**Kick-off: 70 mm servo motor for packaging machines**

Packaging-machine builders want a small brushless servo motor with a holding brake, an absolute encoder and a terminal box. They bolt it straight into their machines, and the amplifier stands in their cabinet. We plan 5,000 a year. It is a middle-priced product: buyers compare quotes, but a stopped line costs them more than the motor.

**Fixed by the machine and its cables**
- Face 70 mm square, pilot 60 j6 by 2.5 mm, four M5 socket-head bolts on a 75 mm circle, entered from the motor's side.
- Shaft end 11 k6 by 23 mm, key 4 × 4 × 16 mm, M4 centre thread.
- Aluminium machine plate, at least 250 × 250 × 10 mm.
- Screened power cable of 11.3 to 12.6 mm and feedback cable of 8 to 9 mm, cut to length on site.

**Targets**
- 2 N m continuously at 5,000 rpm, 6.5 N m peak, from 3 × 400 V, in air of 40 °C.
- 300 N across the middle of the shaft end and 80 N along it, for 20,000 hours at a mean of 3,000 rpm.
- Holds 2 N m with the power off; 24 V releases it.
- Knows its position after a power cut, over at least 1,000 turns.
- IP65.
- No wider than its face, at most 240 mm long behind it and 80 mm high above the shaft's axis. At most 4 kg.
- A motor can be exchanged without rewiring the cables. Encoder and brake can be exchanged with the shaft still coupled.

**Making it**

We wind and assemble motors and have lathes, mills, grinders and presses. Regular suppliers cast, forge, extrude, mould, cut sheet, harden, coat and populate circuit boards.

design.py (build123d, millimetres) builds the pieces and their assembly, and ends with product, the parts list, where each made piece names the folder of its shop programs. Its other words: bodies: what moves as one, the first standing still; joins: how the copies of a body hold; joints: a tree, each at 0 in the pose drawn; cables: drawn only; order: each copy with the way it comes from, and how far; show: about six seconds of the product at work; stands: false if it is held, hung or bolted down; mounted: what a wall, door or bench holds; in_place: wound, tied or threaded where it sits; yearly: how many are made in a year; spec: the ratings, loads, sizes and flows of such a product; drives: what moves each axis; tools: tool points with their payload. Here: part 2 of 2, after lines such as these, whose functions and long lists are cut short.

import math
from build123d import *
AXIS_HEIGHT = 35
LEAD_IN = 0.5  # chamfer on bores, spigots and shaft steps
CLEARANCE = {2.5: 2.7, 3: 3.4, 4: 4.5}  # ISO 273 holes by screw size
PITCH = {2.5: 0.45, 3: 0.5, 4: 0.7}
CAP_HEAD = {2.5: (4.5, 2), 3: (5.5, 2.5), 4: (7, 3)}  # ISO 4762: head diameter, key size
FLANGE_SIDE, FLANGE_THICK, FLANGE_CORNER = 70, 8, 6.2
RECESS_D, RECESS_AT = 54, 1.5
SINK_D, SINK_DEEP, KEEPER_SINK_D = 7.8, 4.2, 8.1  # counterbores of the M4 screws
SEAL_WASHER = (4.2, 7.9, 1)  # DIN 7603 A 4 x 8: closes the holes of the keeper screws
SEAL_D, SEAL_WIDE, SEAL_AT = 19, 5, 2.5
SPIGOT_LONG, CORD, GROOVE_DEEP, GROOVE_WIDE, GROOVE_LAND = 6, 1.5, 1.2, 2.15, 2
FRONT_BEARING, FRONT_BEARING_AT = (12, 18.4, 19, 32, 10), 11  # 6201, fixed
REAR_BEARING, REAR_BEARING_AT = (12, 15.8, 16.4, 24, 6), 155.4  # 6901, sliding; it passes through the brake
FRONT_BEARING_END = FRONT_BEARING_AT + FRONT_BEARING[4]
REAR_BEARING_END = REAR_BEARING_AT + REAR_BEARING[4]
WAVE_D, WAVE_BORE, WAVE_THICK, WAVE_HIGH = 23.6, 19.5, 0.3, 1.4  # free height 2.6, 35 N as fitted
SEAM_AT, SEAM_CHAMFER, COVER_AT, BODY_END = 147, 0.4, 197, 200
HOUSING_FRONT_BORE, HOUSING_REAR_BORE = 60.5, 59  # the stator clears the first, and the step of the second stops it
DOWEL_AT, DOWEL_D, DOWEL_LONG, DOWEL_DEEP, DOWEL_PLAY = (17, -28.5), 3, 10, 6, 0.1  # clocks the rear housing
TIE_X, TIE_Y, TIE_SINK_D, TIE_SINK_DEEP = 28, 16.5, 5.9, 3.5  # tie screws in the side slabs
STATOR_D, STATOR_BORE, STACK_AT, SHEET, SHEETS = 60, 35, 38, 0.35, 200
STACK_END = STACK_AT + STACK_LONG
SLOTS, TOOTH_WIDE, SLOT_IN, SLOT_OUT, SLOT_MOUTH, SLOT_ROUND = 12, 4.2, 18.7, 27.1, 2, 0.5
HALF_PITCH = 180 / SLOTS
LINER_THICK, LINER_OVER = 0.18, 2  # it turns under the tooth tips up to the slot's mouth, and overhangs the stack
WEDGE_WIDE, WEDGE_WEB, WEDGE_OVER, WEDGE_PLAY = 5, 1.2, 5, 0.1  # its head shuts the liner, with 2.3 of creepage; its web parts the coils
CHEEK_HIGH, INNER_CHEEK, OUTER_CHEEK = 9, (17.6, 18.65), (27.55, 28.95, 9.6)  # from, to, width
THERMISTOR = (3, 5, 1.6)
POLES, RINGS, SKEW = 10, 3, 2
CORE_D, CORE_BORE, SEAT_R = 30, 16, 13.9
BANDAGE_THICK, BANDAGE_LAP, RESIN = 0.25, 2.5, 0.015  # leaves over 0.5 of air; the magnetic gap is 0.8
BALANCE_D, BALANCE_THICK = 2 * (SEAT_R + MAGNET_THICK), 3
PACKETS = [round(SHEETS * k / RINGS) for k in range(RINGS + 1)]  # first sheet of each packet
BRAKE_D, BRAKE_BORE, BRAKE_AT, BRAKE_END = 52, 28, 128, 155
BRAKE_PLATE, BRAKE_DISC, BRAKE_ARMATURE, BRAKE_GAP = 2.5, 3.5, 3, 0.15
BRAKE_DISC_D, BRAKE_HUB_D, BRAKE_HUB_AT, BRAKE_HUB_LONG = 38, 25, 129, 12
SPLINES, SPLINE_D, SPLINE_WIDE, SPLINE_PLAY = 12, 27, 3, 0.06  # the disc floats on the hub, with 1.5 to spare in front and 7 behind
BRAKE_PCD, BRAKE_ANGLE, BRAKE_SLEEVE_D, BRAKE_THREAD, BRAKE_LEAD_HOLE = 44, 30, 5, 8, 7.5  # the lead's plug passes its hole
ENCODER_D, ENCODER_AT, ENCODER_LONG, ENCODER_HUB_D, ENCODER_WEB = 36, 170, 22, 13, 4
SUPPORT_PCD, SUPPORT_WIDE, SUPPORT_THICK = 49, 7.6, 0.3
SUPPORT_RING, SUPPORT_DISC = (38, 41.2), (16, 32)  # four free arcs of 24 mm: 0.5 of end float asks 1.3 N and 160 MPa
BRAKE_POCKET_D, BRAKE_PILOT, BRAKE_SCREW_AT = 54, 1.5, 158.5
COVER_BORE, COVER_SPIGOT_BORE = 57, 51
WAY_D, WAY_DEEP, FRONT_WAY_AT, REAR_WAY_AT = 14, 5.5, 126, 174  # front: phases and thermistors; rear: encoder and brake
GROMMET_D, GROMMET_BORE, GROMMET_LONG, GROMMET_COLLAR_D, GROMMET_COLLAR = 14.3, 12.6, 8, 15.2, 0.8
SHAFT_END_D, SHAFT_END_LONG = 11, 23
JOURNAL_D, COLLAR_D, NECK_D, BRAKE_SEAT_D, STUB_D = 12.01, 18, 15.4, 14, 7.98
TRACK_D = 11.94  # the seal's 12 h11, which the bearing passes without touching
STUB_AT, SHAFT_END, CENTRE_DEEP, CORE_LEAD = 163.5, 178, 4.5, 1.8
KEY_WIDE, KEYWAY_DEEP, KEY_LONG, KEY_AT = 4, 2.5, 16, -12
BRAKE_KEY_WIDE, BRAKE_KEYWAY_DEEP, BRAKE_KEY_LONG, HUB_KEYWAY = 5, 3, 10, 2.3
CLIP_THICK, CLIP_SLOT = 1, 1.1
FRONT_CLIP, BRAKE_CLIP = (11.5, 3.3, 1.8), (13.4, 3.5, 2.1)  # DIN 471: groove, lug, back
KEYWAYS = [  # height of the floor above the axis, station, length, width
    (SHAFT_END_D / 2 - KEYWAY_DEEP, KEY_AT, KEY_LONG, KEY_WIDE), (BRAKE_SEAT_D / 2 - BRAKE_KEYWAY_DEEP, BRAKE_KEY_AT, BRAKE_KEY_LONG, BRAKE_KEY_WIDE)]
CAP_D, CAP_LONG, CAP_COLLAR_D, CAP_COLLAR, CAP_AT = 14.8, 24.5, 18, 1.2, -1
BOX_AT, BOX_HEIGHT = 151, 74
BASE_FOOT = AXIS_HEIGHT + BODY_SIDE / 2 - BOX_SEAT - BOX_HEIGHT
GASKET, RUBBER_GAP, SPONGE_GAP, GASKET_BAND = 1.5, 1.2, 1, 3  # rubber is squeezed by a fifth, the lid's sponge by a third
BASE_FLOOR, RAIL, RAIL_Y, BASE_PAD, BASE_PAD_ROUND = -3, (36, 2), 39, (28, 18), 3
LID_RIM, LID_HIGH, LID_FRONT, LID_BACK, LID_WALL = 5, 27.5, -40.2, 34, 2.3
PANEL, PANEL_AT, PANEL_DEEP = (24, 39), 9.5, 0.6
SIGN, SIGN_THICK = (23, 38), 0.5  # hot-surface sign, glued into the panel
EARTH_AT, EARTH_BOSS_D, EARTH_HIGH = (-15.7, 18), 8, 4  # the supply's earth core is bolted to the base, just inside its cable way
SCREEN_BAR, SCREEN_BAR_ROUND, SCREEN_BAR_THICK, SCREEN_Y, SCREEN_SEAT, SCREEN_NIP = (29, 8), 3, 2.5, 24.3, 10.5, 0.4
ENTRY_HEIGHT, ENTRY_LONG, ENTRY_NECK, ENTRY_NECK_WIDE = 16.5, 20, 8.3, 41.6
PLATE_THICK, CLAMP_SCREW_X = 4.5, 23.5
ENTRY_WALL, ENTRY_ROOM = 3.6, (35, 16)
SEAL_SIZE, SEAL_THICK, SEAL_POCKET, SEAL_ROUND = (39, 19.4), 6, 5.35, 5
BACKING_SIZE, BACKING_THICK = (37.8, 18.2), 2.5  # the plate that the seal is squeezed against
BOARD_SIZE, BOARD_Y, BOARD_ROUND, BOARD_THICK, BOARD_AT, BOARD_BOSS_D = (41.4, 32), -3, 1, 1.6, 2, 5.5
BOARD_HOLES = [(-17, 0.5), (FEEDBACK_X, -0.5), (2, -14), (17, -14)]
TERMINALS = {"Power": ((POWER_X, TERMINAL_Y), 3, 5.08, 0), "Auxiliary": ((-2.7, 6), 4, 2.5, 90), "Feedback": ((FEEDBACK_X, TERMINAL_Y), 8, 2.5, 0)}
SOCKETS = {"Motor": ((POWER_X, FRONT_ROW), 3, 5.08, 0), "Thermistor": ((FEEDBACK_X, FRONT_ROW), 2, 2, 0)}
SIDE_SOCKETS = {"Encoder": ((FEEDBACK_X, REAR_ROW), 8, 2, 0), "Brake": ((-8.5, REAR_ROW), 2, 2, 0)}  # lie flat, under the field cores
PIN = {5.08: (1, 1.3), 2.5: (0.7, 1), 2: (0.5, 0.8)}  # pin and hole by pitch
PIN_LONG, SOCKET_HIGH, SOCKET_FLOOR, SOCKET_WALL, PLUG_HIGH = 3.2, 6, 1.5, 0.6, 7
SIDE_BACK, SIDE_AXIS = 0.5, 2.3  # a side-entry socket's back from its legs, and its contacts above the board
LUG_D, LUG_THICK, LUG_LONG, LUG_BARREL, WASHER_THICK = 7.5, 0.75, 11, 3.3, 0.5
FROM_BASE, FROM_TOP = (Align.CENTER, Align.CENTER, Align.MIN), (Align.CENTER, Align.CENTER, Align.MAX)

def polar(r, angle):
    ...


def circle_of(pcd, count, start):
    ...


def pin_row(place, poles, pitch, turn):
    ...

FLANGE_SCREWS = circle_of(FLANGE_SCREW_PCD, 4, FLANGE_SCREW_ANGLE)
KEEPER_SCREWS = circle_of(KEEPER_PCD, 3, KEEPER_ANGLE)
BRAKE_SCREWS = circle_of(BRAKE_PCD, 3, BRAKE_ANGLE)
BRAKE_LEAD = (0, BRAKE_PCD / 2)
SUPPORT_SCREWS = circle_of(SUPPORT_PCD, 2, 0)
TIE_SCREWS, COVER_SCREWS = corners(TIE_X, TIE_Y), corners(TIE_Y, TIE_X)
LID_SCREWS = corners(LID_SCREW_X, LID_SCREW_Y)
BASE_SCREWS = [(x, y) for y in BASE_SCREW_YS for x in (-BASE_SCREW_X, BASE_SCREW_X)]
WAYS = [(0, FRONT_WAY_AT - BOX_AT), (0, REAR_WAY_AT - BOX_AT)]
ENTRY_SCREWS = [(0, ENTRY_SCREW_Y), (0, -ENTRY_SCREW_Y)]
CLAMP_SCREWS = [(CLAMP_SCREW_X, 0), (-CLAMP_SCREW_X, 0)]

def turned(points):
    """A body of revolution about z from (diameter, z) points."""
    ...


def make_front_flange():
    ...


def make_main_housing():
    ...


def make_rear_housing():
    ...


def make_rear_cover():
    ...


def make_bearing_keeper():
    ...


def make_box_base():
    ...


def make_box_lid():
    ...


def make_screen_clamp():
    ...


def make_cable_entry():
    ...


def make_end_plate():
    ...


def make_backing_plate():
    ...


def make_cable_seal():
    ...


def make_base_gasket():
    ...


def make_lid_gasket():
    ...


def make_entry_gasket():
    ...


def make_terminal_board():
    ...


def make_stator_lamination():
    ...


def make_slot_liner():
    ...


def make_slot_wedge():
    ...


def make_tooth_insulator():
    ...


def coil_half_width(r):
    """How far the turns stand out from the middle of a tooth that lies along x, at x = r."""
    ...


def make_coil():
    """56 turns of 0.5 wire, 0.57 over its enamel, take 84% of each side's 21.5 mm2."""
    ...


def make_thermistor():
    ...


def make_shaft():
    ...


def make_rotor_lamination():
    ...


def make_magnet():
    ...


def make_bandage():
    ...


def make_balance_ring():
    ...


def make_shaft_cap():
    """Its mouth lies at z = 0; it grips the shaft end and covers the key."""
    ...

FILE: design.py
# Bought parts

def cap_screw(d, long):
    """ISO 4762."""
    head, key = CAP_HEAD[d]
    with BuildPart() as screw:
        add(turned([(0, -long), (0.77 * d, -long), (d, 0.12 * d - long), (d, 0), (head, 0), (head, 0.9 * d), (0.9 * head, d), (0, d)]))
        with BuildSketch(Plane.XY.offset(d)):
            RegularPolygon(key / 2, 6, major_radius=False)
        extrude(amount=-0.55 * d, mode=Mode.SUBTRACT)
    return screw.part


def make_cover_screw():
    with BuildPart() as screw:  # ISO 7380 M3 x 8
        add(turned([(0, -8), (2.3, -8), (3, -7.64), (3, 0), (5.7, 0), (5.7, 0.25), (5.2, 0.66), (4, 1.25), (2.5, 1.65), (0, 1.65)]))
        with BuildSketch(Plane.XY.offset(1.65)):
            RegularPolygon(1, 6, major_radius=False)
        extrude(amount=-1.1, mode=Mode.SUBTRACT)
    return screw.part


def ring(bore, outside, wide, edge=0.0):
    with BuildPart() as part:
        Cylinder(outside / 2, wide, align=FROM_BASE)
        if edge:
            chamfer(part.edges().filter_by(GeomType.CIRCLE), edge)
        Hole(bore / 2)
    return part.part


def make_housing_dowel():
    with BuildPart() as dowel:  # ISO 2338
        Cylinder(DOWEL_D / 2, DOWEL_LONG, align=FROM_BASE)
        chamfer(dowel.edges().filter_by(GeomType.CIRCLE), 0.3)
    return dowel.part


def inner_ring(bearing):
    return ring(bearing[0], bearing[1], bearing[4])


def outer_ring(bearing):
    return ring(bearing[2], bearing[3], bearing[4], 0.3)


def o_ring(bore):
    """For a spigot in that bore, pressed alike into the bore and the groove's floor."""
    with BuildPart() as part:
        Torus((bore - GROOVE_DEEP) / 2, CORD / 2)
    return part.part


def make_shaft_seal():
    shaft, w = TRACK_D, SEAL_WIDE
    with BuildPart() as seal:  # DIN 3760 type A, its air side on z = 0
        add(turned([(SEAL_D - 0.6, 0), (SEAL_D, 0.5), (SEAL_D, w - 0.5), (SEAL_D - 0.6, w), (SEAL_D - 2.2, w), (SEAL_D - 2.2, 1.4), (shaft + 3, 1.4),
                    (shaft + 3.6, w - 1), (shaft + 2.2, w - 0.3), (shaft, w - 1.4), (shaft + 1.8, 1.4), (shaft + 1.8, 0)]))
    return seal.part


def make_wave_washer():
    rise = (WAVE_HIGH - WAVE_THICK) / 2
    rims = [Edge.make_spline([(*polar(d / 2, a), rise + rise * math.cos(math.radians(3 * a))) for a in range(0, 360, 10)], periodic=True) for d in (WAVE_BORE, WAVE_D)]
    with BuildPart() as washer:
        extrude(Face.make_surface_from_curves(*rims), amount=WAVE_THICK, dir=(0, 0, 1))
    return washer.part


def circlip(groove, lug, back):
    """DIN 471, sprung into its groove."""
    inner, gap, wide, hole = groove / 2, 3.3, 3.4, 1.7
    across = (gap + wide) / 2
    with BuildPart() as clip:
        with BuildSketch():
            with Locations((0, 0.2 * back)):
                Circle(inner + 0.8 * back)
            with Locations((-across, -0.6 * inner), (across, -0.6 * inner)):
                Rectangle(wide, inner + lug, align=(Align.CENTER, Align.MAX))
            Circle(inner + lug, mode=Mode.INTERSECT)
            Circle(inner, mode=Mode.SUBTRACT)
            Rectangle(gap, inner + 2 * lug, align=(Align.CENTER, Align.MAX), mode=Mode.SUBTRACT)
            down = math.sqrt((inner + lug - hole) ** 2 - across**2)
            with Locations((-across, -down), (across, -down)):
                Circle(hole / 2, mode=Mode.SUBTRACT)
        extrude(amount=CLIP_THICK)
    return clip.part


def parallel_key(long, wide):
    """DIN 6885 form A."""
    with BuildPart() as key:
        with BuildSketch():
            SlotOverall(long, wide)
        extrude(amount=wide)
        chamfer(key.edges().filter_by(Plane.XY), 0.2)
    return key.part


def make_brake_body():
    """Counter plate, three sleeves and the coil's body."""
    long, coil = BRAKE_END - BRAKE_AT, BRAKE_PLATE + BRAKE_DISC + BRAKE_ARMATURE + BRAKE_GAP
    with BuildPart() as body:
        add(ring(BRAKE_BORE, BRAKE_D, BRAKE_PLATE, 0.3))
        with Locations((0, 0, coil)):
            add(ring(BRAKE_BORE, BRAKE_D, long - coil, 0.5))
        with Locations(*circle_of(BRAKE_PCD, 3, BRAKE_ANGLE + 60)):
            Cylinder(BRAKE_SLEEVE_D / 2, coil, align=FROM_BASE)
        with Locations(*[(x, y, long) for x, y in BRAKE_SCREWS]):
            Hole(3 / 2, BRAKE_THREAD)
    return body.part


def make_brake_armature():
    with BuildPart() as armature:
        add(ring(BRAKE_BORE, BRAKE_D - 1, BRAKE_ARMATURE))
        with Locations(*circle_of(BRAKE_PCD, 3, BRAKE_ANGLE + 60)):
            Hole(BRAKE_SLEEVE_D / 2 + 0.1)
    return armature.part


def spline_section(play=0.0):
    with BuildSketch() as section:
        with PolarLocations(0, SPLINES):
            Rectangle(SPLINE_D, SPLINE_WIDE + play, align=(Align.MIN, Align.CENTER))
        Circle((SPLINE_D + play) / 2, mode=Mode.INTERSECT)
        Circle((BRAKE_HUB_D + play) / 2)
    return section.sketch


def make_brake_rotor():
    """The friction disc, which stays in the brake and slides on the hub."""
    with BuildPart() as rotor:
        with BuildSketch():
            Circle(BRAKE_DISC_D / 2)
            add(spline_section(SPLINE_PLAY), mode=Mode.SUBTRACT)
        extrude(amount=BRAKE_DISC)
    return rotor.part


def make_brake_hub():
    lead = (SPLINE_D - BRAKE_HUB_D) / 2
    with BuildPart() as hub:
        extrude(spline_section(), amount=BRAKE_HUB_LONG)
        add(turned([(SPLINE_D + 1, BRAKE_HUB_LONG - 2 * lead), (SPLINE_D + 1, BRAKE_HUB_LONG), (BRAKE_HUB_D - 1, BRAKE_HUB_LONG)]), mode=Mode.SUBTRACT)
        Hole(BRAKE_SEAT_D / 2)
        Box(BRAKE_KEY_WIDE + 0.02, BRAKE_SEAT_D / 2 + HUB_KEYWAY, BRAKE_HUB_LONG, align=(Align.CENTER, Align.MIN, Align.MIN), mode=Mode.SUBTRACT)
    return hub.part


def make_encoder_case():
    with BuildPart() as case:
        Cylinder(ENCODER_D / 2, ENCODER_LONG - SUPPORT_THICK, align=FROM_BASE)
        chamfer(case.edges().group_by(Axis.Z)[-1], 1.5)
        with Locations((0, ENCODER_D / 2, REAR_WAY_AT - ENCODER_AT)):  # cable outlet
            Box(8, 3, 6)
        Hole(ENCODER_HUB_D / 2 + 0.2)
    return case.part


def make_encoder_support():
    """A spring ring, fast to the case above and below and to the housing at the sides: stiff in torsion, soft along the axis."""
    middle = sum(SUPPORT_RING) / 4
    with BuildPart() as support:
        with BuildSketch():
            Circle(SUPPORT_RING[1] / 2)
            with PolarLocations((middle + SUPPORT_PCD / 2) / 2, 2):
                SlotCenterToCenter(SUPPORT_PCD / 2 - middle, SUPPORT_WIDE)
            Circle(SUPPORT_RING[0] / 2, mode=Mode.SUBTRACT)
            Circle(SUPPORT_DISC[1] / 2)
            Rectangle(SUPPORT_WIDE, 2 * middle)
            Circle(SUPPORT_DISC[0] / 2, mode=Mode.SUBTRACT)
            with Locations(*SUPPORT_SCREWS):
                Circle(CLEARANCE[4] / 2, mode=Mode.SUBTRACT)
        extrude(amount=SUPPORT_THICK)
    return support.part


def make_encoder_hub():
    seat, head = SHAFT_END - ENCODER_AT, CAP_HEAD[4][0] + 0.6
    with BuildPart() as hub:
        add(turned([(8.6, -2), (ENCODER_HUB_D, -2), (ENCODER_HUB_D, ENCODER_LONG - 1), (head, ENCODER_LONG - 1), (head, seat + ENCODER_WEB),
                    (CLEARANCE[4], seat + ENCODER_WEB), (CLEARANCE[4], seat), (8, seat), (8, -1.7)]))
    return hub.part


def terminal_block(place, poles, pitch, turn):
    """Screw terminals on a keyed plug; the wires enter from +y."""
    deep, high = (3.8, 10) if pitch > 5 else (3.1, 8.5)
    nose = SOCKET_HIGH - SOCKET_FLOOR
    with BuildPart() as block:
        with BuildSketch(Plane.YZ.shift_origin((0, 0, nose))):
            Polygon((-deep, 0), (deep, 0), (deep, 0.65 * high), (deep - 1.2, high), (0.4 - deep, high), (-deep, 0.65 * high), align=None)
        extrude(amount=poles * pitch / 2 + SOCKET_WALL, both=True)
        extrude(plug_section(poles, pitch), amount=nose)
        with GridLocations(pitch, 1, poles, 1):
            Cylinder(PIN[pitch][0] / 2, nose, align=FROM_BASE, mode=Mode.SUBTRACT)
            with Locations((0, deep / 2, nose + 0.33 * high)):
                Box(0.6 * pitch, 1.6 * deep, 0.33 * high, mode=Mode.SUBTRACT)
            with Locations((0, 0, nose + high)):
                Hole(0.36 * pitch, 1.5)
                Box(0.7 * pitch, 0.6, 4.4, mode=Mode.SUBTRACT)
    return block.part


def plug_section(poles, pitch):
    """With the rib that keys it."""
    deep = 5 if pitch > 5 else 3.4
    with BuildSketch() as section:
        Rectangle(poles * pitch + 0.6 * (pitch < 5), deep)
        with Locations((0, -deep / 2)):
            Rectangle(1.5, 2 * SOCKET_WALL)
    return section.sketch


def shroud(poles, pitch, tail):
    """A socket's body and contacts, which stand out of its back by tail."""
    opening = plug_section(poles, pitch)
    size = opening.bounding_box().max
    with BuildPart() as header:
        Box(2 * (size.X + SOCKET_WALL), 2 * (size.Y + SOCKET_WALL), SOCKET_HIGH, align=FROM_BASE)
        with BuildSketch(Plane.XY.offset(SOCKET_FLOOR)):
            add(opening)
        extrude(amount=SOCKET_HIGH, mode=Mode.SUBTRACT)
        with Locations(*[(x, y, -tail) for x, y in pin_row((0, 0), poles, pitch, 0)]):
            Cylinder(PIN[pitch][0] / 2, tail + SOCKET_HIGH - 1, align=FROM_BASE)
    return header.part


def socket(place, poles, pitch, turn):
    return shroud(poles, pitch, PIN_LONG)


SIDE_ENTRY = Pos(0, SIDE_BACK, SIDE_AXIS) * Rot(-90, 0, 0)


def side_socket(place, poles, pitch, turn):
    """Its mouth faces +y."""
    with BuildPart() as header:
        add(SIDE_ENTRY * shroud(poles, pitch, SIDE_BACK))
        with Locations(*[(x, y, -PIN_LONG) for x, y in pin_row((0, 0), poles, pitch, 0)]):
            Box(PIN[pitch][0] + 0.05, PIN[pitch][0], PIN_LONG + SIDE_AXIS + 0.3, align=FROM_BASE)
    return header.part


def plug(place, poles, pitch, turn):
    with BuildPart() as housing:
        extrude(plug_section(poles, pitch), amount=PLUG_HIGH)
        with GridLocations(pitch, 1, poles, 1):
            Cylinder(PIN[pitch][0] / 2, SOCKET_HIGH - SOCKET_FLOOR, align=FROM_BASE, mode=Mode.SUBTRACT)
    return housing.part


def make_grommet():
    with BuildPart() as grommet:
        add(turned([(GROMMET_BORE, -GROMMET_LONG), (GROMMET_D - 2 * LEAD_IN, -GROMMET_LONG), (GROMMET_D, LEAD_IN - GROMMET_LONG), (GROMMET_D, 0), (GROMMET_COLLAR_D, 0),
                    (GROMMET_COLLAR_D, GROMMET_COLLAR), (GROMMET_BORE + 2 * LEAD_IN, GROMMET_COLLAR), (GROMMET_BORE, GROMMET_COLLAR - LEAD_IN)]))
    return grommet.part


def make_warning_sign():
    with BuildPart() as sign:
        with BuildSketch():
            RectangleRounded(*SIGN, 1)
        extrude(amount=SIGN_THICK)
    return sign.part


def make_earth_lug():
    with BuildPart() as lug:
        with BuildSketch():
            Circle(LUG_D / 2)
            Rectangle(LUG_LONG - 3, 0.85 * LUG_BARREL, align=(Align.MIN, Align.CENTER))
            Circle(4.3 / 2, mode=Mode.SUBTRACT)
        extrude(amount=LUG_THICK)
        with BuildSketch(Plane.YZ.offset(LUG_LONG)):
            with Locations((0, LUG_BARREL / 2)):
                Circle(LUG_BARREL / 2)
                Circle(LUG_BARREL / 2 - LUG_THICK + 0.05, mode=Mode.SUBTRACT)
        extrude(amount=-4.8)
    return lug.part


# Places

def at(station, angle=0.0):
    """On the motor's axis, turned about it."""
    return Plane((0, station, AXIS_HEIGHT), x_dir=(-1, 0, 0), z_dir=(0, 1, 0)).location * Rot(0, 0, angle)


def in_box(x=0.0, y=0.0, z=0.0):
    return Pos(x, BOX_AT + y, BOX_HEIGHT + z)


def in_entry(z=0.0):
    return Pos(0, 0, BOX_HEIGHT + ENTRY_HEIGHT - AXIS_HEIGHT) * at(BOX_AT + LID_BACK + z)


def on_board(connector, z=0.0):
    return in_box(*connector[0], BOARD_AT + BOARD_THICK + z) * Rot(0, 0, connector[3])


def in_keyway(floor, station):
    return Pos(0, station, AXIS_HEIGHT + floor) * Rot(0, 0, 90)


def coil_crown(r):
    """The station of the rear end turns at that radius."""
    return STACK_END + LINER_OVER + coil_half_width(r)


FORWARD = Rot(180, 0, 0)
TOOTH_ANGLES = [HALF_PITCH * (2 * k + 1) for k in range(SLOTS)]
GROOVE_MIDDLE = GROOVE_LAND + GROOVE_WIDE / 2
SHEET_SKEW = [SKEW * (sum(k >= first for first in PACKETS[1:]) - 1) for k in range(SHEETS)]
THERMISTOR_TEETH, THERMISTOR_R = (1, 3, 5), 23  # one in each phase
IN_SIDE_SOCKET = SIDE_ENTRY * Pos(0, 0, SOCKET_FLOOR)

if __name__ == "__main__":
    stator_lamination, rotor_lamination = make_stator_lamination(), make_rotor_lamination()
    liner, insulator, coil, magnet, balance_ring = make_slot_liner(), make_tooth_insulator(), make_coil(), make_magnet(), make_balance_ring()
    flange_screw, keeper_screw, tie_screw, cover_screw = cap_screw(4, 12), cap_screw(4, 20), cap_screw(3, 55), make_cover_screw()
    m4x6, m3x8, m3x10, board_screw = cap_screw(4, 6), cap_screw(3, 8), cap_screw(3, 10), cap_screw(2.5, 6)
    seal_washer, base_gasket, grommet = ring(*SEAL_WASHER), make_base_gasket(), make_grommet()
    wedge, thermistor = make_slot_wedge(), make_thermistor()
    assembly = Compound(children=[
        at(0) * make_front_flange(),  # Front flange-1
        at(FLANGE_THICK) * make_main_housing(),  # Main housing-1
        at(SEAM_AT) * make_rear_housing(),  # Rear housing-1
        at(COVER_AT) * make_rear_cover(),  # Rear cover-1
        at(SEAM_AT - DOWEL_DEEP) * Pos(*DOWEL_AT) * make_housing_dowel(),  # Housing dowel-1
        at(FRONT_BEARING_END) * make_bearing_keeper(),  # Bearing keeper-1
        *[at(SINK_DEEP) * Pos(*p) * FORWARD * flange_screw for p in FLANGE_SCREWS],  # Flange screw
        *[at(RECESS_AT + SINK_DEEP) * Pos(*p) * seal_washer for p in KEEPER_SCREWS],  # Sealing washer
        *[at(RECESS_AT + SINK_DEEP) * Pos(*p) * FORWARD * keeper_screw for p in KEEPER_SCREWS],  # Keeper screw
        *[at(COVER_AT - TIE_SINK_DEEP) * Pos(*p) * tie_screw for p in TIE_SCREWS],  # Tie screw
        *[at(BODY_END) * Pos(*p) * cover_screw for p in COVER_SCREWS],  # Cover screw
        at(FLANGE_THICK + GROOVE_MIDDLE) * o_ring(HOUSING_FRONT_BORE),  # Flange O-ring-1
        at(SEAM_AT - GROOVE_MIDDLE) * o_ring(HOUSING_REAR_BORE),  # Housing O-ring-1
        at(COVER_AT - GROOVE_MIDDLE) * o_ring(COVER_BORE),  # Cover O-ring-1
        at(SEAL_AT) * make_shaft_seal(),  # Shaft seal-1
        at(FRONT_BEARING_AT) * outer_ring(FRONT_BEARING),  # Front bearing outer ring-1
        at(FRONT_BEARING_AT) * inner_ring(FRONT_BEARING),  # Front bearing inner ring-1
        at(REAR_BEARING_AT) * outer_ring(REAR_BEARING),  # Rear bearing outer ring-1
        at(REAR_BEARING_AT) * inner_ring(REAR_BEARING),  # Rear bearing inner ring-1
        at(REAR_BEARING_END) * make_wave_washer(),  # Wave washer-1
        *[at(STACK_AT + k * SHEET) * stator_lamination for k in range(SHEETS)],  # Stator lamination
        *[at(STACK_AT - LINER_OVER, a - HALF_PITCH) * liner for a in TOOTH_ANGLES],  # Slot liner
        *[at(z, a) * turn * insulator for z, turn in ((STACK_AT, FORWARD), (STACK_END, Rot())) for a in TOOTH_ANGLES],  # Tooth insulator
        *[at(STACK_AT, a) * coil for a in TOOTH_ANGLES],  # Coil
        *[at(STACK_AT - WEDGE_OVER, a - HALF_PITCH) * wedge for a in TOOTH_ANGLES],  # Slot wedge
        *[at(coil_crown(THERMISTOR_R), TOOTH_ANGLES[k]) * Pos(THERMISTOR_R, 0) * Rot(0, -HALF_PITCH, 0) * thermistor for k in THERMISTOR_TEETH],  # Thermistor
        at(0) * make_shaft(),  # Shaft-1
        *[at(STACK_AT + k * SHEET, SHEET_SKEW[k]) * rotor_lamination for k in range(SHEETS)],  # Rotor lamination
        *[at(STACK_AT + SHEET * (a + b) / 2, SHEET_SKEW[a] + 360 * k / POLES) * Pos(SEAT_R, 0) * magnet for a, b in zip(PACKETS, PACKETS[1:]) for k in range(POLES)],  # Magnet
        at(STACK_AT - BANDAGE_LAP) * make_bandage(),  # Bandage-1
        *[at(z) * balance_ring for z in (STACK_AT - BALANCE_THICK, STACK_END)],  # Balance ring
        at(FRONT_BEARING_AT - CLIP_THICK) * circlip(*FRONT_CLIP),  # Bearing circlip-1
        at(BRAKE_HUB_AT + BRAKE_HUB_LONG) * circlip(*BRAKE_CLIP),  # Brake circlip-1
        in_keyway(*KEYWAYS[0][:2]) * parallel_key(KEY_LONG, KEY_WIDE),  # Shaft key-1
        in_keyway(*KEYWAYS[1][:2]) * parallel_key(BRAKE_KEY_LONG, BRAKE_KEY_WIDE),  # Brake key-1
        at(CAP_AT) * make_shaft_cap(),  # Shaft cap-1
        at(BRAKE_AT) * make_brake_body(),  # Brake body-1
        at(BRAKE_AT + BRAKE_PLATE + BRAKE_DISC) * make_brake_armature(),  # Brake armature-1
        at(BRAKE_AT + BRAKE_PLATE) * make_brake_rotor(),  # Brake rotor-1
        at(BRAKE_HUB_AT) * make_brake_hub(),  # Brake hub-1
        *[at(BRAKE_SCREW_AT) * Pos(*p) * m3x10 for p in BRAKE_SCREWS],  # Brake screw
        at(ENCODER_AT + SUPPORT_THICK) * make_encoder_case(),  # Encoder case-1
        at(ENCODER_AT) * make_encoder_support(),  # Encoder support-1
        at(ENCODER_AT) * make_encoder_hub(),  # Encoder hub-1
        at(SHAFT_END + ENCODER_WEB) * flange_screw,  # Encoder screw-1
        *[at(ENCODER_AT + SUPPORT_THICK) * Pos(*p) * m4x6 for p in SUPPORT_SCREWS],  # Support screw
        *[in_box(*p, BASE_FOOT + (RUBBER_GAP - GASKET) / 2) * base_gasket for p in WAYS],  # Base gasket
        in_box() * make_box_base(),  # Box base-1
        *[in_box(*p, BASE_FLOOR) * m3x8 for p in BASE_SCREWS],  # Base screw
        *[in_box(*p, BASE_FLOOR) * grommet for p in WAYS],  # Grommet
        in_box(*EARTH_AT, EARTH_HIGH) * Rot(0, 0, -90) * make_earth_lug(),  # Earth lug-1
        in_box(*EARTH_AT, EARTH_HIGH + LUG_THICK) * ring(4.3, 8, WASHER_THICK),  # Earth washer-1
        in_box(*EARTH_AT, EARTH_HIGH + LUG_THICK + WASHER_THICK) * m4x6,  # Earth screw-1
        in_box(z=BOARD_AT) * make_terminal_board(),  # Terminal board-1
        *[in_box(*p, BOARD_AT + BOARD_THICK) * board_screw for p in BOARD_HOLES],  # Board screw
        on_board(TERMINALS["Power"]) * socket(*TERMINALS["Power"]),  # Power socket-1
        on_board(TERMINALS["Auxiliary"]) * socket(*TERMINALS["Auxiliary"]),  # Auxiliary socket-1
        on_board(TERMINALS["Feedback"]) * socket(*TERMINALS["Feedback"]),  # Feedback socket-1
        on_board(TERMINALS["Power"], SOCKET_FLOOR) * terminal_block(*TERMINALS["Power"]),  # Power terminal-1
        on_board(TERMINALS["Auxiliary"], SOCKET_FLOOR) * terminal_block(*TERMINALS["Auxiliary"]),  # Auxiliary terminal-1
        on_board(TERMINALS["Feedback"], SOCKET_FLOOR) * terminal_block(*TERMINALS["Feedback"]),  # Feedback terminal-1
        on_board(SOCKETS["Motor"]) * socket(*SOCKETS["Motor"]),  # Motor socket-1
        on_board(SOCKETS["Thermistor"]) * socket(*SOCKETS["Thermistor"]),  # Thermistor socket-1
        on_board(SIDE_SOCKETS["Encoder"]) * side_socket(*SIDE_SOCKETS["Encoder"]),  # Encoder socket-1
        on_board(SIDE_SOCKETS["Brake"]) * side_socket(*SIDE_SOCKETS["Brake"]),  # Brake socket-1
        on_board(SOCKETS["Motor"], SOCKET_FLOOR) * plug(*SOCKETS["Motor"]),  # Motor plug-1
        on_board(SOCKETS["Thermistor"], SOCKET_FLOOR) * plug(*SOCKETS["Thermistor"]),  # Thermistor plug-1
        on_board(SIDE_SOCKETS["Encoder"]) * IN_SIDE_SOCKET * plug(*SIDE_SOCKETS["Encoder"]),  # Encoder plug-1
        on_board(SIDE_SOCKETS["Brake"]) * IN_SIDE_SOCKET * plug(*SIDE_SOCKETS["Brake"]),  # Brake plug-1
        in_box(z=-(GASKET + SPONGE_GAP) / 2) * make_lid_gasket(),  # Lid gasket-1
        in_box() * make_box_lid(),  # Box lid-1
        in_box(0, PANEL_AT, LID_HIGH - PANEL_DEEP) * make_warning_sign(),  # Warning sign-1
        *[in_box(*p, LID_RIM) * m3x10 for p in LID_SCREWS],  # Lid screw
        in_box(0, SCREEN_Y, SCREEN_SEAT - SCREEN_BAR_THICK) * make_screen_clamp(),  # Screen clamp-1
        in_box(0, SCREEN_Y, SCREEN_SEAT - SCREEN_BAR_THICK) * FORWARD * m3x10,  # Screen screw-1
        in_entry((RUBBER_GAP - GASKET) / 2) * make_entry_gasket(),  # Entry gasket-1
        in_entry() * make_cable_entry(),  # Cable entry-1
        *[in_entry(ENTRY_WALL) * Pos(*p) * m3x8 for p in ENTRY_SCREWS],  # Entry screw

        in_entry(ENTRY_LONG - SEAL_POCKET - BACKING_THICK) * make_backing_plate(),  # Backing plate-1
        in_entry(ENTRY_LONG - (SEAL_POCKET + SEAL_THICK) / 2) * make_cable_seal(),  # Cable seal-1
        in_entry(ENTRY_LONG) * make_end_plate(),  # End plate-1
        *[in_entry(ENTRY_LONG + PLATE_THICK) * Pos(*p) * m3x10 for p in CLAMP_SCREWS],  # Clamp screw
    ])


# Wiring

def on_axis(r, angle, station, out=0.0, around=0.0, back=0.0):
    """A cable's point inside the motor, and its heading there: outward, round the axis and to the rear."""
    (x, z), (c, s) = polar(r, angle), polar(1, angle)
    return ["stator", [-x, station, AXIS_HEIGHT + z], [around * s - out * c, back, out * s + around * c]]


def via(x, station, z, *heading):
    return ["stator", [x, station, z], list(heading)]


def jumper(first, second, r, station, end):
    """From the end of one coil, behind the end turns, to another; sleeved in glass silk, laced and impregnated."""
    start = TOOTH_ANGLES[first]
    turn = (TOOTH_ANGLES[second] - start + 180) % 360 - 180
    way, count = math.copysign(1, turn), round(abs(turn) / 30)
    bow = [on_axis(r, start + turn * (k + 0.5) / count, station, around=way) for k in range(count)]
    return {"d": 1.2, "finish": "#e6dcc0 plastic", "through": [on_axis(COIL_FINISH, start, coil_crown(COIL_FINISH), back=1), *bow,
                                                               on_axis(end, start + turn, coil_crown(end), back=-1)]}


def into_plug(x, station, pole):
    """Up through the base's floor, over, and down into a plug."""
    dx, dy = pole[0] - x, BOX_AT + pole[1] - station
    return [via(x, station, BOX_HEIGHT + BASE_FLOOR, 0, 0, 1), via(x, station, PLUG_TOP - 1, 0, 0, 1),
            via(x + dx / 2, station + dy / 2, PLUG_TOP + min(math.hypot(dx, dy) / 2, 8.7) - 0.5, dx, dy, 0), via(x + dx, station + dy, PLUG_TOP, 0, 0, -1)]


def phase_lead(tooth, x, pole, colour):
    start = on_axis(COIL_START, TOOTH_ANGLES[tooth], coil_crown(COIL_START), back=1)
    return {"d": 1.4, "finish": colour + " plastic", "through": [start, via(x, FRONT_WAY_AT - 1, AXIS_HEIGHT + 27, 0, 0, 1), *into_plug(x, FRONT_WAY_AT - 1, pole)]}


def beside_thermistor(tooth, side, heading):
    angle = TOOTH_ANGLES[tooth] + side * math.degrees(THERMISTOR[1] / 2 / THERMISTOR_R)
    return on_axis(THERMISTOR_R, angle, coil_crown(THERMISTOR_R) + THERMISTOR[2] / 2, around=heading)


def thermistor_link(first, second):
    over = on_axis(THERMISTOR_R, (TOOTH_ANGLES[first] + TOOTH_ANGLES[second]) / 2, coil_crown(THERMISTOR_R) + 2, around=1)
    return {"d": 0.9, "finish": "yellow plastic", "through": [beside_thermistor(first, 1, 1), over, beside_thermistor(second, -1, 1)]}


def thermistor_lead(tooth, side, x, pole):
    """From one end of the chain, outward and round the bore to the top."""
    start, station = TOOTH_ANGLES[tooth], FRONT_WAY_AT - 3.5
    bow = [on_axis(COIL_FINISH + 0.5, start - side * turn, station, around=-side) for turn in range(0, round(abs(start - 90)) - 10, 30)]
    return {"d": 0.9, "finish": "white plastic", "through": [
        beside_thermistor(tooth, side, side), on_axis(COIL_FINISH, start + side * HALF_PITCH, station - 3.5, out=0.6, back=0.8), *bow,
        via(x, station, AXIS_HEIGHT + 28.5, 0, 0, 1), *into_plug(x, station, pole)]}


def into_side_plug(x, name):
    """Up through the base's floor, and under the screen clamp into a plug that lies flat."""
    (plug_x, plug_y), station = SIDE_SOCKETS[name][0], REAR_WAY_AT + 1.5
    return [via(x, station, BOX_HEIGHT + BASE_FLOOR, 0, 0, 1),
            via(plug_x, BOX_AT + plug_y + SIDE_BACK + SOCKET_FLOOR + PLUG_HIGH, BOX_HEIGHT + BOARD_AT + BOARD_THICK + SIDE_AXIS, 0, -1, 0)]


COIL_START, COIL_FINISH = 20.3, 25.6
PLUG_TOP = BOX_HEIGHT + BOARD_AT + BOARD_THICK + SOCKET_FLOOR + PLUG_HIGH
# Teeth of U, V and W, from the lead to the star point; 0, 3, 4, 7, 8 and 11 are wound one way, the rest the other
PHASES = [(1, 0, 7, 6), (2, 3, 8, 9), (4, 5, 10, 11)]
MOTOR_POLES, THERMISTOR_POLES = pin_row(*SOCKETS["Motor"]), pin_row(*SOCKETS["Thermistor"])


def copies(name, count, first=1):
    return [f"{name}-{k}" for k in range(first, first + count)]


def put(names, way, travel):
    return {"put": [names] if isinstance(names, str) else names, "from": way, "travel": travel}


def made(name, material, finish, **more):
    return {name: {"folder": name.lower().replace(" ", "_"), "material": material, "finish": finish, **more}}


def bought(name, what, material, finish, grams, **more):
    return {name: {"bought": what, "material": material, "finish": finish, "grams": grams, **more}}


FRONT, REAR, ABOVE, BELOW = [0, -1, 0], [0, 1, 0], [0, 0, 1], [0, 0, -1]
BLACK, CASTING, SHEET_STEEL = "#14161c paint", "aluminium A380", "electrical steel M270-35A"
STATOR_STACK, ROTOR_STACK, MAGNETS = copies("Stator lamination", SHEETS), copies("Rotor lamination", SHEETS), copies("Magnet", POLES * RINGS)
BRAKE = "spring-applied holding brake 2.5 N m, 24 V 10 W, 52 x 27, with a splined disc"
FOR_HEAT = "rated to 120 C"  # encoder and connectors are as warm as the housing
ENCODER = f"absolute sine-cosine encoder 36 mm, 128 periods, 4096 turns, 8 V 60 mA, hub 8, {FOR_HEAT}"
SCREWS = {"Flange screw": "ISO4762 M4x12", "Keeper screw": "ISO4762 M4x20", "Tie screw": "ISO4762 M3x55", "Cover screw": "ISO7380 M3x8",
          "Brake screw": "ISO4762 M3x10", "Encoder screw": "ISO4762 M4x12", "Support screw": "ISO4762 M4x6", "Base screw": "ISO4762 M3x8",
          "Earth screw": "ISO4762 M4x6", "Board screw": "ISO4762 M2.5x6", "Lid screw": "ISO4762 M3x10", "Entry screw": "ISO4762 M3x8", "Clamp screw": "ISO4762 M3x10",
          "Screen screw": "ISO4762 M3x10"}
CONTACTS = "PA66 and brass"

product = {
    "name": "Servo motor, frame 70, 2 N m, with brake, encoder and terminal box",
    "yearly": 5000,
    "pieces": {
        **made("Front flange", "aluminium 6061-T6", "aluminium"),  # its rim is painted black like the housings
        **made("Main housing", "aluminium 6063-T6", BLACK),
        **made("Rear housing", "aluminium 6063-T6", BLACK),
        **made("Rear cover", CASTING, BLACK),
        **made("Box base", CASTING, BLACK),
        **made("Box lid", CASTING, BLACK),
        **made("Cable entry", CASTING, BLACK),
        **made("End plate", CASTING, BLACK),
        **made("Bearing keeper", "structural steel S355", "zinc steel"),
        **made("Backing plate", "steel DC01", "zinc steel"),
        **made("Screen clamp", "structural steel S355", "zinc steel"),
        **made("Shaft", "steel C45", "bright steel"),
        **made("Stator lamination", SHEET_STEEL, "grey steel"),
        **made("Rotor lamination", SHEET_STEEL, "grey steel"),
        **made("Balance ring", "brass C360", "brass"),
        **made("Tooth insulator", "PPS-GF40", "#e6dcc0 plastic"),
        **made("Slot wedge", "PPS-GF40", "#e6dcc0 plastic"),
        **made("Slot liner", "PET", "white plastic"),  # faced with aramid paper on both sides, a class F laminate
        **made("Shaft cap", "LDPE", "#e2e22e plastic", flexible=True),
        **made("Base gasket", "rubber FKM", "black rubber"),
        **made("Lid gasket", "foam", "black rubber"),  # closed-cell silicone sponge
        **made("Entry gasket", "rubber FKM", "black rubber"),
        **made("Cable seal", "rubber FKM", "black rubber"),
        **made("Terminal board", "FR4", "green plastic"),
        **bought("Coil", "enamelled copper winding wire 0.5 mm, grade 2, class H, 56 turns", "copper", "copper", 17.4),
        **bought("Magnet", "NdFeB N38SH loaf magnet 23 x 8.4 x 2.8", "NdFeB", "nickel", 3.85),
        **bought("Bandage", "glass-fibre banding tape, epoxy prepreg, 0.25 mm", "glass fibre tape", "#d8cf9a plastic", 3.5),
        **bought("Thermistor", "PTC winding thermistor 150 C, DIN 44081", "ceramic in sleeve", "blue plastic", 0.06),  # three in series, as in DIN 44082
        **bought("Brake body", BRAKE, "mild steel S235", "zinc steel", 225, threads=[
            {"male": False, "d": 3, "pitch": PITCH[3], "from": [x, y, BRAKE_END - BRAKE_AT], "to": [x, y, BRAKE_END - BRAKE_AT - BRAKE_THREAD]} for x, y in BRAKE_SCREWS]),
        **bought("Brake armature", BRAKE, "mild steel S235", "grey steel", 32),
        **bought("Brake rotor", BRAKE, "friction lining on a steel core", "blackened steel", 8),
        **bought("Brake hub", "splined hub for the holding brake, bore 14, keyway 5, 27 x 12", "steel C45", "blackened steel", 35),
        **bought("Encoder case", ENCODER, "aluminium", "#2a55a0 plastic", 55),
        **bought("Encoder support", ENCODER, "stainless spring steel 301", "bright steel", 2.3, flexible=True),
        **bought("Encoder hub", ENCODER, "stainless steel 303", "bright steel", 15),
        "Front bearing outer ring": {"bought": "BEARING 6201"},
        "Front bearing inner ring": {"bought": "BEARING 6201"},
        "Rear bearing outer ring": {"bought": "BEARING 6901"},
        "Rear bearing inner ring": {"bought": "BEARING 6901"},
        "Housing dowel": {"bought": "ISO2338 3x10"},
        "Flange O-ring": {"bought": "ORING 57.5x1.5", "material": "rubber FKM"},
        "Housing O-ring": {"bought": "ORING 56x1.5", "material": "rubber FKM"},
        "Cover O-ring": {"bought": "ORING 54x1.5", "material": "rubber FKM"},
        **bought("Shaft seal", "rotary shaft seal 12 x 19 x 5, type A, FKM", "rubber FKM", "black rubber", 2.5),
        **bought("Sealing washer", "sealing ring DIN 7603 A 4 x 8 x 1, soft aluminium", "aluminium", "aluminium", 0.1),
        **bought("Wave washer", "wave spring washer for bearing 6901, 23.6 x 19.5 x 0.3, 35 N", "spring steel", "bright steel", 0.33, flexible=True),
        **bought("Bearing circlip", "shaft circlip DIN 471 12 x 1, groove 11.5 x 1.1", "spring steel", "blackened steel", 0.5),
        **bought("Brake circlip", "shaft circlip DIN 471 14 x 1, groove 13.4 x 1.1", "spring steel", "blackened steel", 0.64),
        **bought("Shaft key", "parallel key DIN6885 A 4 x 4 x 16, steel C45", "steel C45", "bright steel", 1.9),
        **bought("Brake key", "parallel key DIN6885 A 5 x 5 x 10, steel C45", "steel C45", "bright steel", 1.7),
        **bought("Grommet", "sleeve grommet for a 14 mm hole, 8 long, silicone", "silicone", "black rubber", 0.38),
        **bought("Earth lug", "crimp ring terminal M4, bare, 0.5-1.5 mm2", "copper, tinned", "tin", 0.5),
        **bought("Earth washer", "toothed lock washer DIN 6798 A 4.3", "spring steel", "zinc steel", 0.14),
        **bought("Warning sign", f"hot-surface warning sign, printed aluminium, self-adhesive, 23 x 38 x 0.5, {FOR_HEAT}", "aluminium", "#f2c200 paint", 1.2),
        **bought("Power terminal", f"pluggable screw terminal block, 3 poles, 5.08 mm, 1.5 mm2, 400 V, 12 A, {FOR_HEAT}", CONTACTS, "green plastic", 4.5),
        **bought("Power socket", f"keyed pin header, 3 poles, pcb 5.08 mm, 400 V, 12 A, {FOR_HEAT}", CONTACTS, "green plastic", 1.1),
        **bought("Auxiliary terminal", f"pluggable screw terminal block, 4 poles, 2.5 mm, 0.5 mm2, 160 V, 4 A, {FOR_HEAT}", CONTACTS, "green plastic", 1.8),
        **bought("Auxiliary socket", f"keyed pin header, 4 poles, pcb 2.5 mm, 160 V, 4 A, {FOR_HEAT}", CONTACTS, "green plastic", 0.5),
        **bought("Feedback terminal", f"pluggable screw terminal block, 8 poles, 2.5 mm, 0.5 mm2, 160 V, 4 A, {FOR_HEAT}", CONTACTS, "green plastic", 3.5),
        **bought("Feedback socket", f"keyed pin header, 8 poles, pcb 2.5 mm, 160 V, 4 A, {FOR_HEAT}", CONTACTS, "green plastic", 0.9),
        **bought("Motor socket", f"keyed pin header, 3 poles, pcb 5.08 mm, 400 V, 10 A, {FOR_HEAT}", CONTACTS, "white plastic", 0.9),
        **bought("Motor plug", f"keyed crimp plug with latch, 3 poles, 5.08 mm, 400 V, 10 A, {FOR_HEAT}", CONTACTS, "white plastic", 1.1),
        **{k: v for name, (_, poles, _, _) in (SOCKETS | SIDE_SOCKETS).items() if name != "Motor" for k, v in {
            **bought(f"{name} socket", f"keyed pin header, {poles} poles, pcb 2 mm, 100 V, 2 A, {FOR_HEAT}", CONTACTS, "white plastic", 0.07 * poles),
            **bought(f"{name} plug", f"keyed crimp plug, {poles} poles, 2 mm, 100 V, 2 A, {FOR_HEAT}", CONTACTS, "white plastic", 0.07 * poles)}.items()},
        **{name: {"bought": size, "finish": "zinc steel"} for name, size in SCREWS.items()},  # those on the flange, brake and encoder go in with thread locker
    },
    "bodies": {
        "stator": ["Front flange-1", "Main housing-1"],
        "rotor": ["Shaft-1", *ROTOR_STACK, *MAGNETS, "Bandage-1", *copies("Balance ring", 2), "Front bearing inner ring-1", "Rear bearing inner ring-1",
                  "Bearing circlip-1", "Brake circlip-1", "Shaft key-1", "Brake key-1", "Shaft cap-1", "Brake hub-1", "Brake rotor-1", "Encoder hub-1", "Encoder screw-1"],
    },
    "joins": [
        *[[a, b, "glue"] for stack in (STATOR_STACK, ROTOR_STACK) for a, b in zip(stack, stack[1:])],  # bonding varnish
        *[[sheet, "Main housing-1", "press"] for sheet in STATOR_STACK],
        *[[sheet, "Shaft-1", "press"] for sheet in ROTOR_STACK],
        # A peg runs through six sheets and only locates its insulator; the coil and its resin hold it
        *[[name, STATOR_STACK[0 if k < SLOTS else -1], "press"] for k, name in enumerate(copies("Tooth insulator", 2 * SLOTS))],
        *[[f"Coil-{k % SLOTS + 1}", name, "tie"] for k, name in enumerate(copies("Tooth insulator", 2 * SLOTS))],
        *[[f"{name}-{k}", f"Coil-{k}", "glue"] for name in ("Slot liner", "Slot wedge") for k in range(1, SLOTS + 1)],  # impregnating resin
        *[[f"Thermistor-{k}", f"Coil-{tooth + 1}", "glue"] for k, tooth in enumerate(THERMISTOR_TEETH, 1)],
        *[[name, "Bandage-1", "glue"] for name in MAGNETS],  # each is also bonded to its seat on 66 sheets of the core
        *[["Bandage-1", name, "glue"] for name in copies("Balance ring", 2)],
        *[[name, "Shaft-1", "press"] for name in (*copies("Balance ring", 2), "Front bearing inner ring-1", "Rear bearing inner ring-1", "Shaft key-1", "Brake key-1", "Shaft cap-1")],
        ["Bearing circlip-1", "Shaft-1", "snap"],
        ["Brake circlip-1", "Shaft-1", "snap"],
        ["Shaft seal-1", "Front flange-1", "press"],
        ["Housing dowel-1", "Main housing-1", "press"],
        ["Grommet-1", "Main housing-1", "press"],
        ["Grommet-2", "Rear housing-1", "press"],
        ["Warning sign-1", "Box lid-1", "glue"],
        *[[f"{name} socket-1", "Terminal board-1", "solder"] for name in TERMINALS | SOCKETS | SIDE_SOCKETS],
        # Terminals and plugs latch in their sockets
        *[[f"{name} terminal-1", f"{name} socket-1", "press"] for name in TERMINALS],
        *[[f"{name} plug-1", f"{name} socket-1", "press"] for name in SOCKETS | SIDE_SOCKETS],
    ],
    "joints": [{"name": "shaft", "type": "hinge", "on": "stator", "moves": "rotor", "at": [0, FRONT_BEARING_AT, AXIS_HEIGHT], "axis": FRONT}],
    # 224 turns a phase, 3.5 ohm, give 1.0 N m an ampere and 60 V at 1,000 rpm cold, and 0.91 N m an ampere with the magnets at 105 C.
    # Hot, 2 N m at 5,000 rpm take 2.35 A and 345 V, and 6.5 N m take 8.2 A. About 125 W of loss bring the winding to 143 C in air of 40 C; it is class F.
    "drives": [{"joint": "shaft", "by": [STATOR_STACK[SHEETS // 2], MAGNETS[POLES]], "rated": 2, "peak": 6.5, "speed": 30000, "brake": True}],
    "tools": [{"on": "Shaft-1", "at": [0, -SHAFT_END_LONG / 2, AXIS_HEIGHT], "payload_kg": 30}],
    # Rails, all from the amplifier in its cabinet, whose field cables end in the box:
    #   3 x 400 V, 2.35 A (8.2 A peak): power terminal U, V, W, motor plug, three leads of 0.5 mm2, four coils a phase, star point
    #   protective earth: the cable's own core, in the lug under the earth screw; the base's bare pads and screws earth housings and lid
    #   screens of both cables: screen clamp and the lid's bare cradles
    #   24 V, 0.42 A from the brake output, either way round: auxiliary terminal 3 and 4, brake plug, twin lead, brake coil;
    #   a 33 V two-way suppressor lets its current fall in 10 ms
    #   2.5 V, 2 mA from the temperature input: auxiliary terminal 1 and 2, thermistor plug, two leads, one thermistor in each phase
    #   8 V, 60 mA from the feedback input: feedback terminal (supply, sine, cosine, data), encoder plug, eight cores, encoder
    #   The amplifier holds the fuses and the current limit, and trips on the thermistors; the machine's stop button
    #   acts on it, and it removes the torque and the brake's 24 V.
    "cables": [
        phase_lead(PHASES[0][0], -2.7, MOTOR_POLES[0], "black"),
        phase_lead(PHASES[1][0], -0.9, MOTOR_POLES[1], "red"),
        phase_lead(PHASES[2][0], 0.9, MOTOR_POLES[2], "blue"),
        *[jumper(a, b, 22.5, STACK_END + 12, COIL_START) for teeth in PHASES for a, b in (teeth[:2], teeth[2:])],
        *[jumper(teeth[1], teeth[2], r, STACK_END + 13.5, COIL_START) for teeth, r in zip(PHASES, (21.6, 23, 24.4))],
        *[jumper(a[3], b[3], OUTER_CHEEK[0], STACK_END + 12, COIL_FINISH) for a, b in zip(PHASES, PHASES[1:])],  # star point
        thermistor_lead(THERMISTOR_TEETH[0], -1, 1.5, THERMISTOR_POLES[0]),
        *[thermistor_link(a, b) for a, b in zip(THERMISTOR_TEETH, THERMISTOR_TEETH[1:])],
        thermistor_lead(THERMISTOR_TEETH[-1], 1, 3, THERMISTOR_POLES[1]),
        {"d": 1.4, "finish": "orange plastic", "through": [
            via(0, BRAKE_END, AXIS_HEIGHT + BRAKE_LEAD[1], 0, 1, 0), via(-1.5, ENCODER_AT, AXIS_HEIGHT + BRAKE_LEAD[1] + 1, 0, 1, 0),
            via(-3, REAR_WAY_AT + 1.5, AXIS_HEIGHT + 28.5, 0, 0, 1), *into_side_plug(-3, "Brake")]},
        {"d": 2.6, "finish": "grey plastic", "through": [via(2, REAR_WAY_AT, AXIS_HEIGHT + ENCODER_D / 2 + 1.5, 0, 0, 1), *into_side_plug(2, "Encoder")]},
    ],
    # Sheets are bonded into stacks before they are fitted, and the housing is warmed for the stator
    # Both bearings are pressed onto the loose rotor, the shaft's other end on the anvil; brake hub and rear bearing then pass through the stator's bore
    # The brake is screwed into the rear housing on the bench, and goes on and off with it, over the rear bearing
    "order": [
        {"group": "wound stator", "steps": [
            {"put": STATOR_STACK[:1]},
            *[put(sheet, REAR, 5) for sheet in STATOR_STACK[1:]],
            put(copies("Slot liner", SLOTS), REAR, 80),
            put(copies("Tooth insulator", SLOTS), FRONT, 10),
            put(copies("Tooth insulator", SLOTS, SLOTS + 1), REAR, 10),
            {"put": copies("Coil", SLOTS), "in_place": "wound"},
            put(copies("Slot wedge", SLOTS), REAR, 90),
            put(copies("Thermistor", len(THERMISTOR_TEETH)), REAR, 10)]},
        {"group": "flange", "steps": [{"put": ["Front flange-1"]}, put("Flange O-ring-1", REAR, 15)]},
        {"group": "rotor in its flange", "steps": [
            {"put": ["Shaft-1"]},
            put("Balance ring-1", REAR, 150),
            *[step for k in range(RINGS) for step in (*[put(sheet, REAR, 145) for sheet in ROTOR_STACK[PACKETS[k]:PACKETS[k + 1]]],
                                                     put(MAGNETS[k * POLES:(k + 1) * POLES], REAR, 145))],
            put("Balance ring-2", REAR, 75),
            {"put": ["Bandage-1"], "in_place": "wound"},
            put("Brake key-1", ABOVE, 15),
            put("Brake hub-1", REAR, 55),
            put("Brake circlip-1", REAR, 40),
            put(["Rear bearing inner ring-1", "Rear bearing outer ring-1"], REAR, 25),
            put("Bearing keeper-1", FRONT, 55),
            put(["Front bearing inner ring-1", "Front bearing outer ring-1"], FRONT, 50),
            put("Bearing circlip-1", FRONT, 40),
            put("@flange", FRONT, 50),
            put(copies("Sealing washer", 3), FRONT, 15),
            put(copies("Keeper screw", 3), FRONT, 30)]},
        {"group": "bearing shield", "steps": [
            {"put": ["Rear housing-1"]}, put("Housing O-ring-1", FRONT, 10), put("Wave washer-1", FRONT, 30),
            put(["Brake body-1", "Brake armature-1", "Brake rotor-1"], FRONT, 20), put(copies("Brake screw", 3), REAR, 50)]},
        {"group": "cover", "steps": [{"put": ["Rear cover-1"]}, put("Cover O-ring-1", FRONT, 10)]},
        {"group": "board", "steps": [{"put": ["Terminal board-1"]}, put([f"{name} socket-1" for name in TERMINALS | SOCKETS | SIDE_SOCKETS], ABOVE, 15)]},
        {"group": "lid", "steps": [
            {"put": ["Box lid-1"]}, put("Warning sign-1", ABOVE, 10), put("Screen clamp-1", BELOW, 15), put("Screen screw-1", BELOW, 25),
            put("Entry gasket-1", REAR, 15), put("Cable entry-1", REAR, 15), put(copies("Entry screw", 2), REAR, 30),
            put("Backing plate-1", REAR, 12), put("Cable seal-1", REAR, 10), put("End plate-1", REAR, 10), put(copies("Clamp screw", 2), REAR, 15)]},
        {"put": ["Main housing-1"]},
        put("@wound stator", FRONT, 115),
        put("@rotor in its flange", FRONT, 180),
        put(copies("Flange screw", 4), FRONT, 20),
        put("Housing dowel-1", REAR, 10),
        put("@bearing shield", REAR, 55),
        put(copies("Tie screw", 4), REAR, 60),
        put(["Encoder case-1", "Encoder support-1", "Encoder hub-1"], REAR, 35),
        put(["Encoder screw-1", *copies("Support screw", 2)], REAR, 35),
        put("@cover", REAR, 10),
        put(copies("Cover screw", 4), REAR, 12),
        put(copies("Base gasket", 2), ABOVE, 10),
        put("Box base-1", ABOVE, 10),
        put(copies("Base screw", 4), ABOVE, 20),
        put(copies("Grommet", 2), ABOVE, 15),
        put("@board", ABOVE, 15),
        put(copies("Board screw", 4), ABOVE, 20),
        put("Earth lug-1", ABOVE, 10),
        put("Earth washer-1", ABOVE, 10),
        put("Earth screw-1", ABOVE, 12),
        put([f"{name} plug-1" for name in SOCKETS], ABOVE, 12),
        put([f"{name} plug-1" for name in SIDE_SOCKETS], REAR, 8),
        put([f"{name} terminal-1" for name in TERMINALS], ABOVE, 12),
        put("Lid gasket-1", ABOVE, 20),
        put("@lid", ABOVE, 20),
        put(copies("Lid screw", 4), ABOVE, 40),
        put("Shaft seal-1", FRONT, 35),
        put("Shaft key-1", ABOVE, 35),
        put("Shaft cap-1", FRONT, 25),
    ],
    "show": [{"move": {"shaft": 720}, "seconds": 2}, {"move": {"shaft": 540}, "seconds": 0.8}, {"move": {"shaft": 630}, "seconds": 0.6},
             {"move": {"shaft": 720}, "seconds": 0.6}, {"move": {"shaft": 0}, "seconds": 2}],
    "stands": False,
    "mounted": ["Front flange-1"],
    "spec": {"grams": 3200, "size": [FLANGE_SIDE, 238, 103.5], "volts": 400, "watts": 1050, "ip": 65,
             "mates": [["Front flange-1", "PCD 75"], ["Shaft-1", "M4"]],
             "loads": [{"on": "Shaft-1", "newtons": 300, "way": [0, 0, -1], "at": [0, -SHAFT_END_LONG / 2, AXIS_HEIGHT]},
                       {"on": "Shaft-1", "newtons": 80, "way": REAR, "at": [0, -SHAFT_END_LONG, AXIS_HEIGHT]},
                       {"joint": "shaft", "newton_metres": 6.5}]},
}
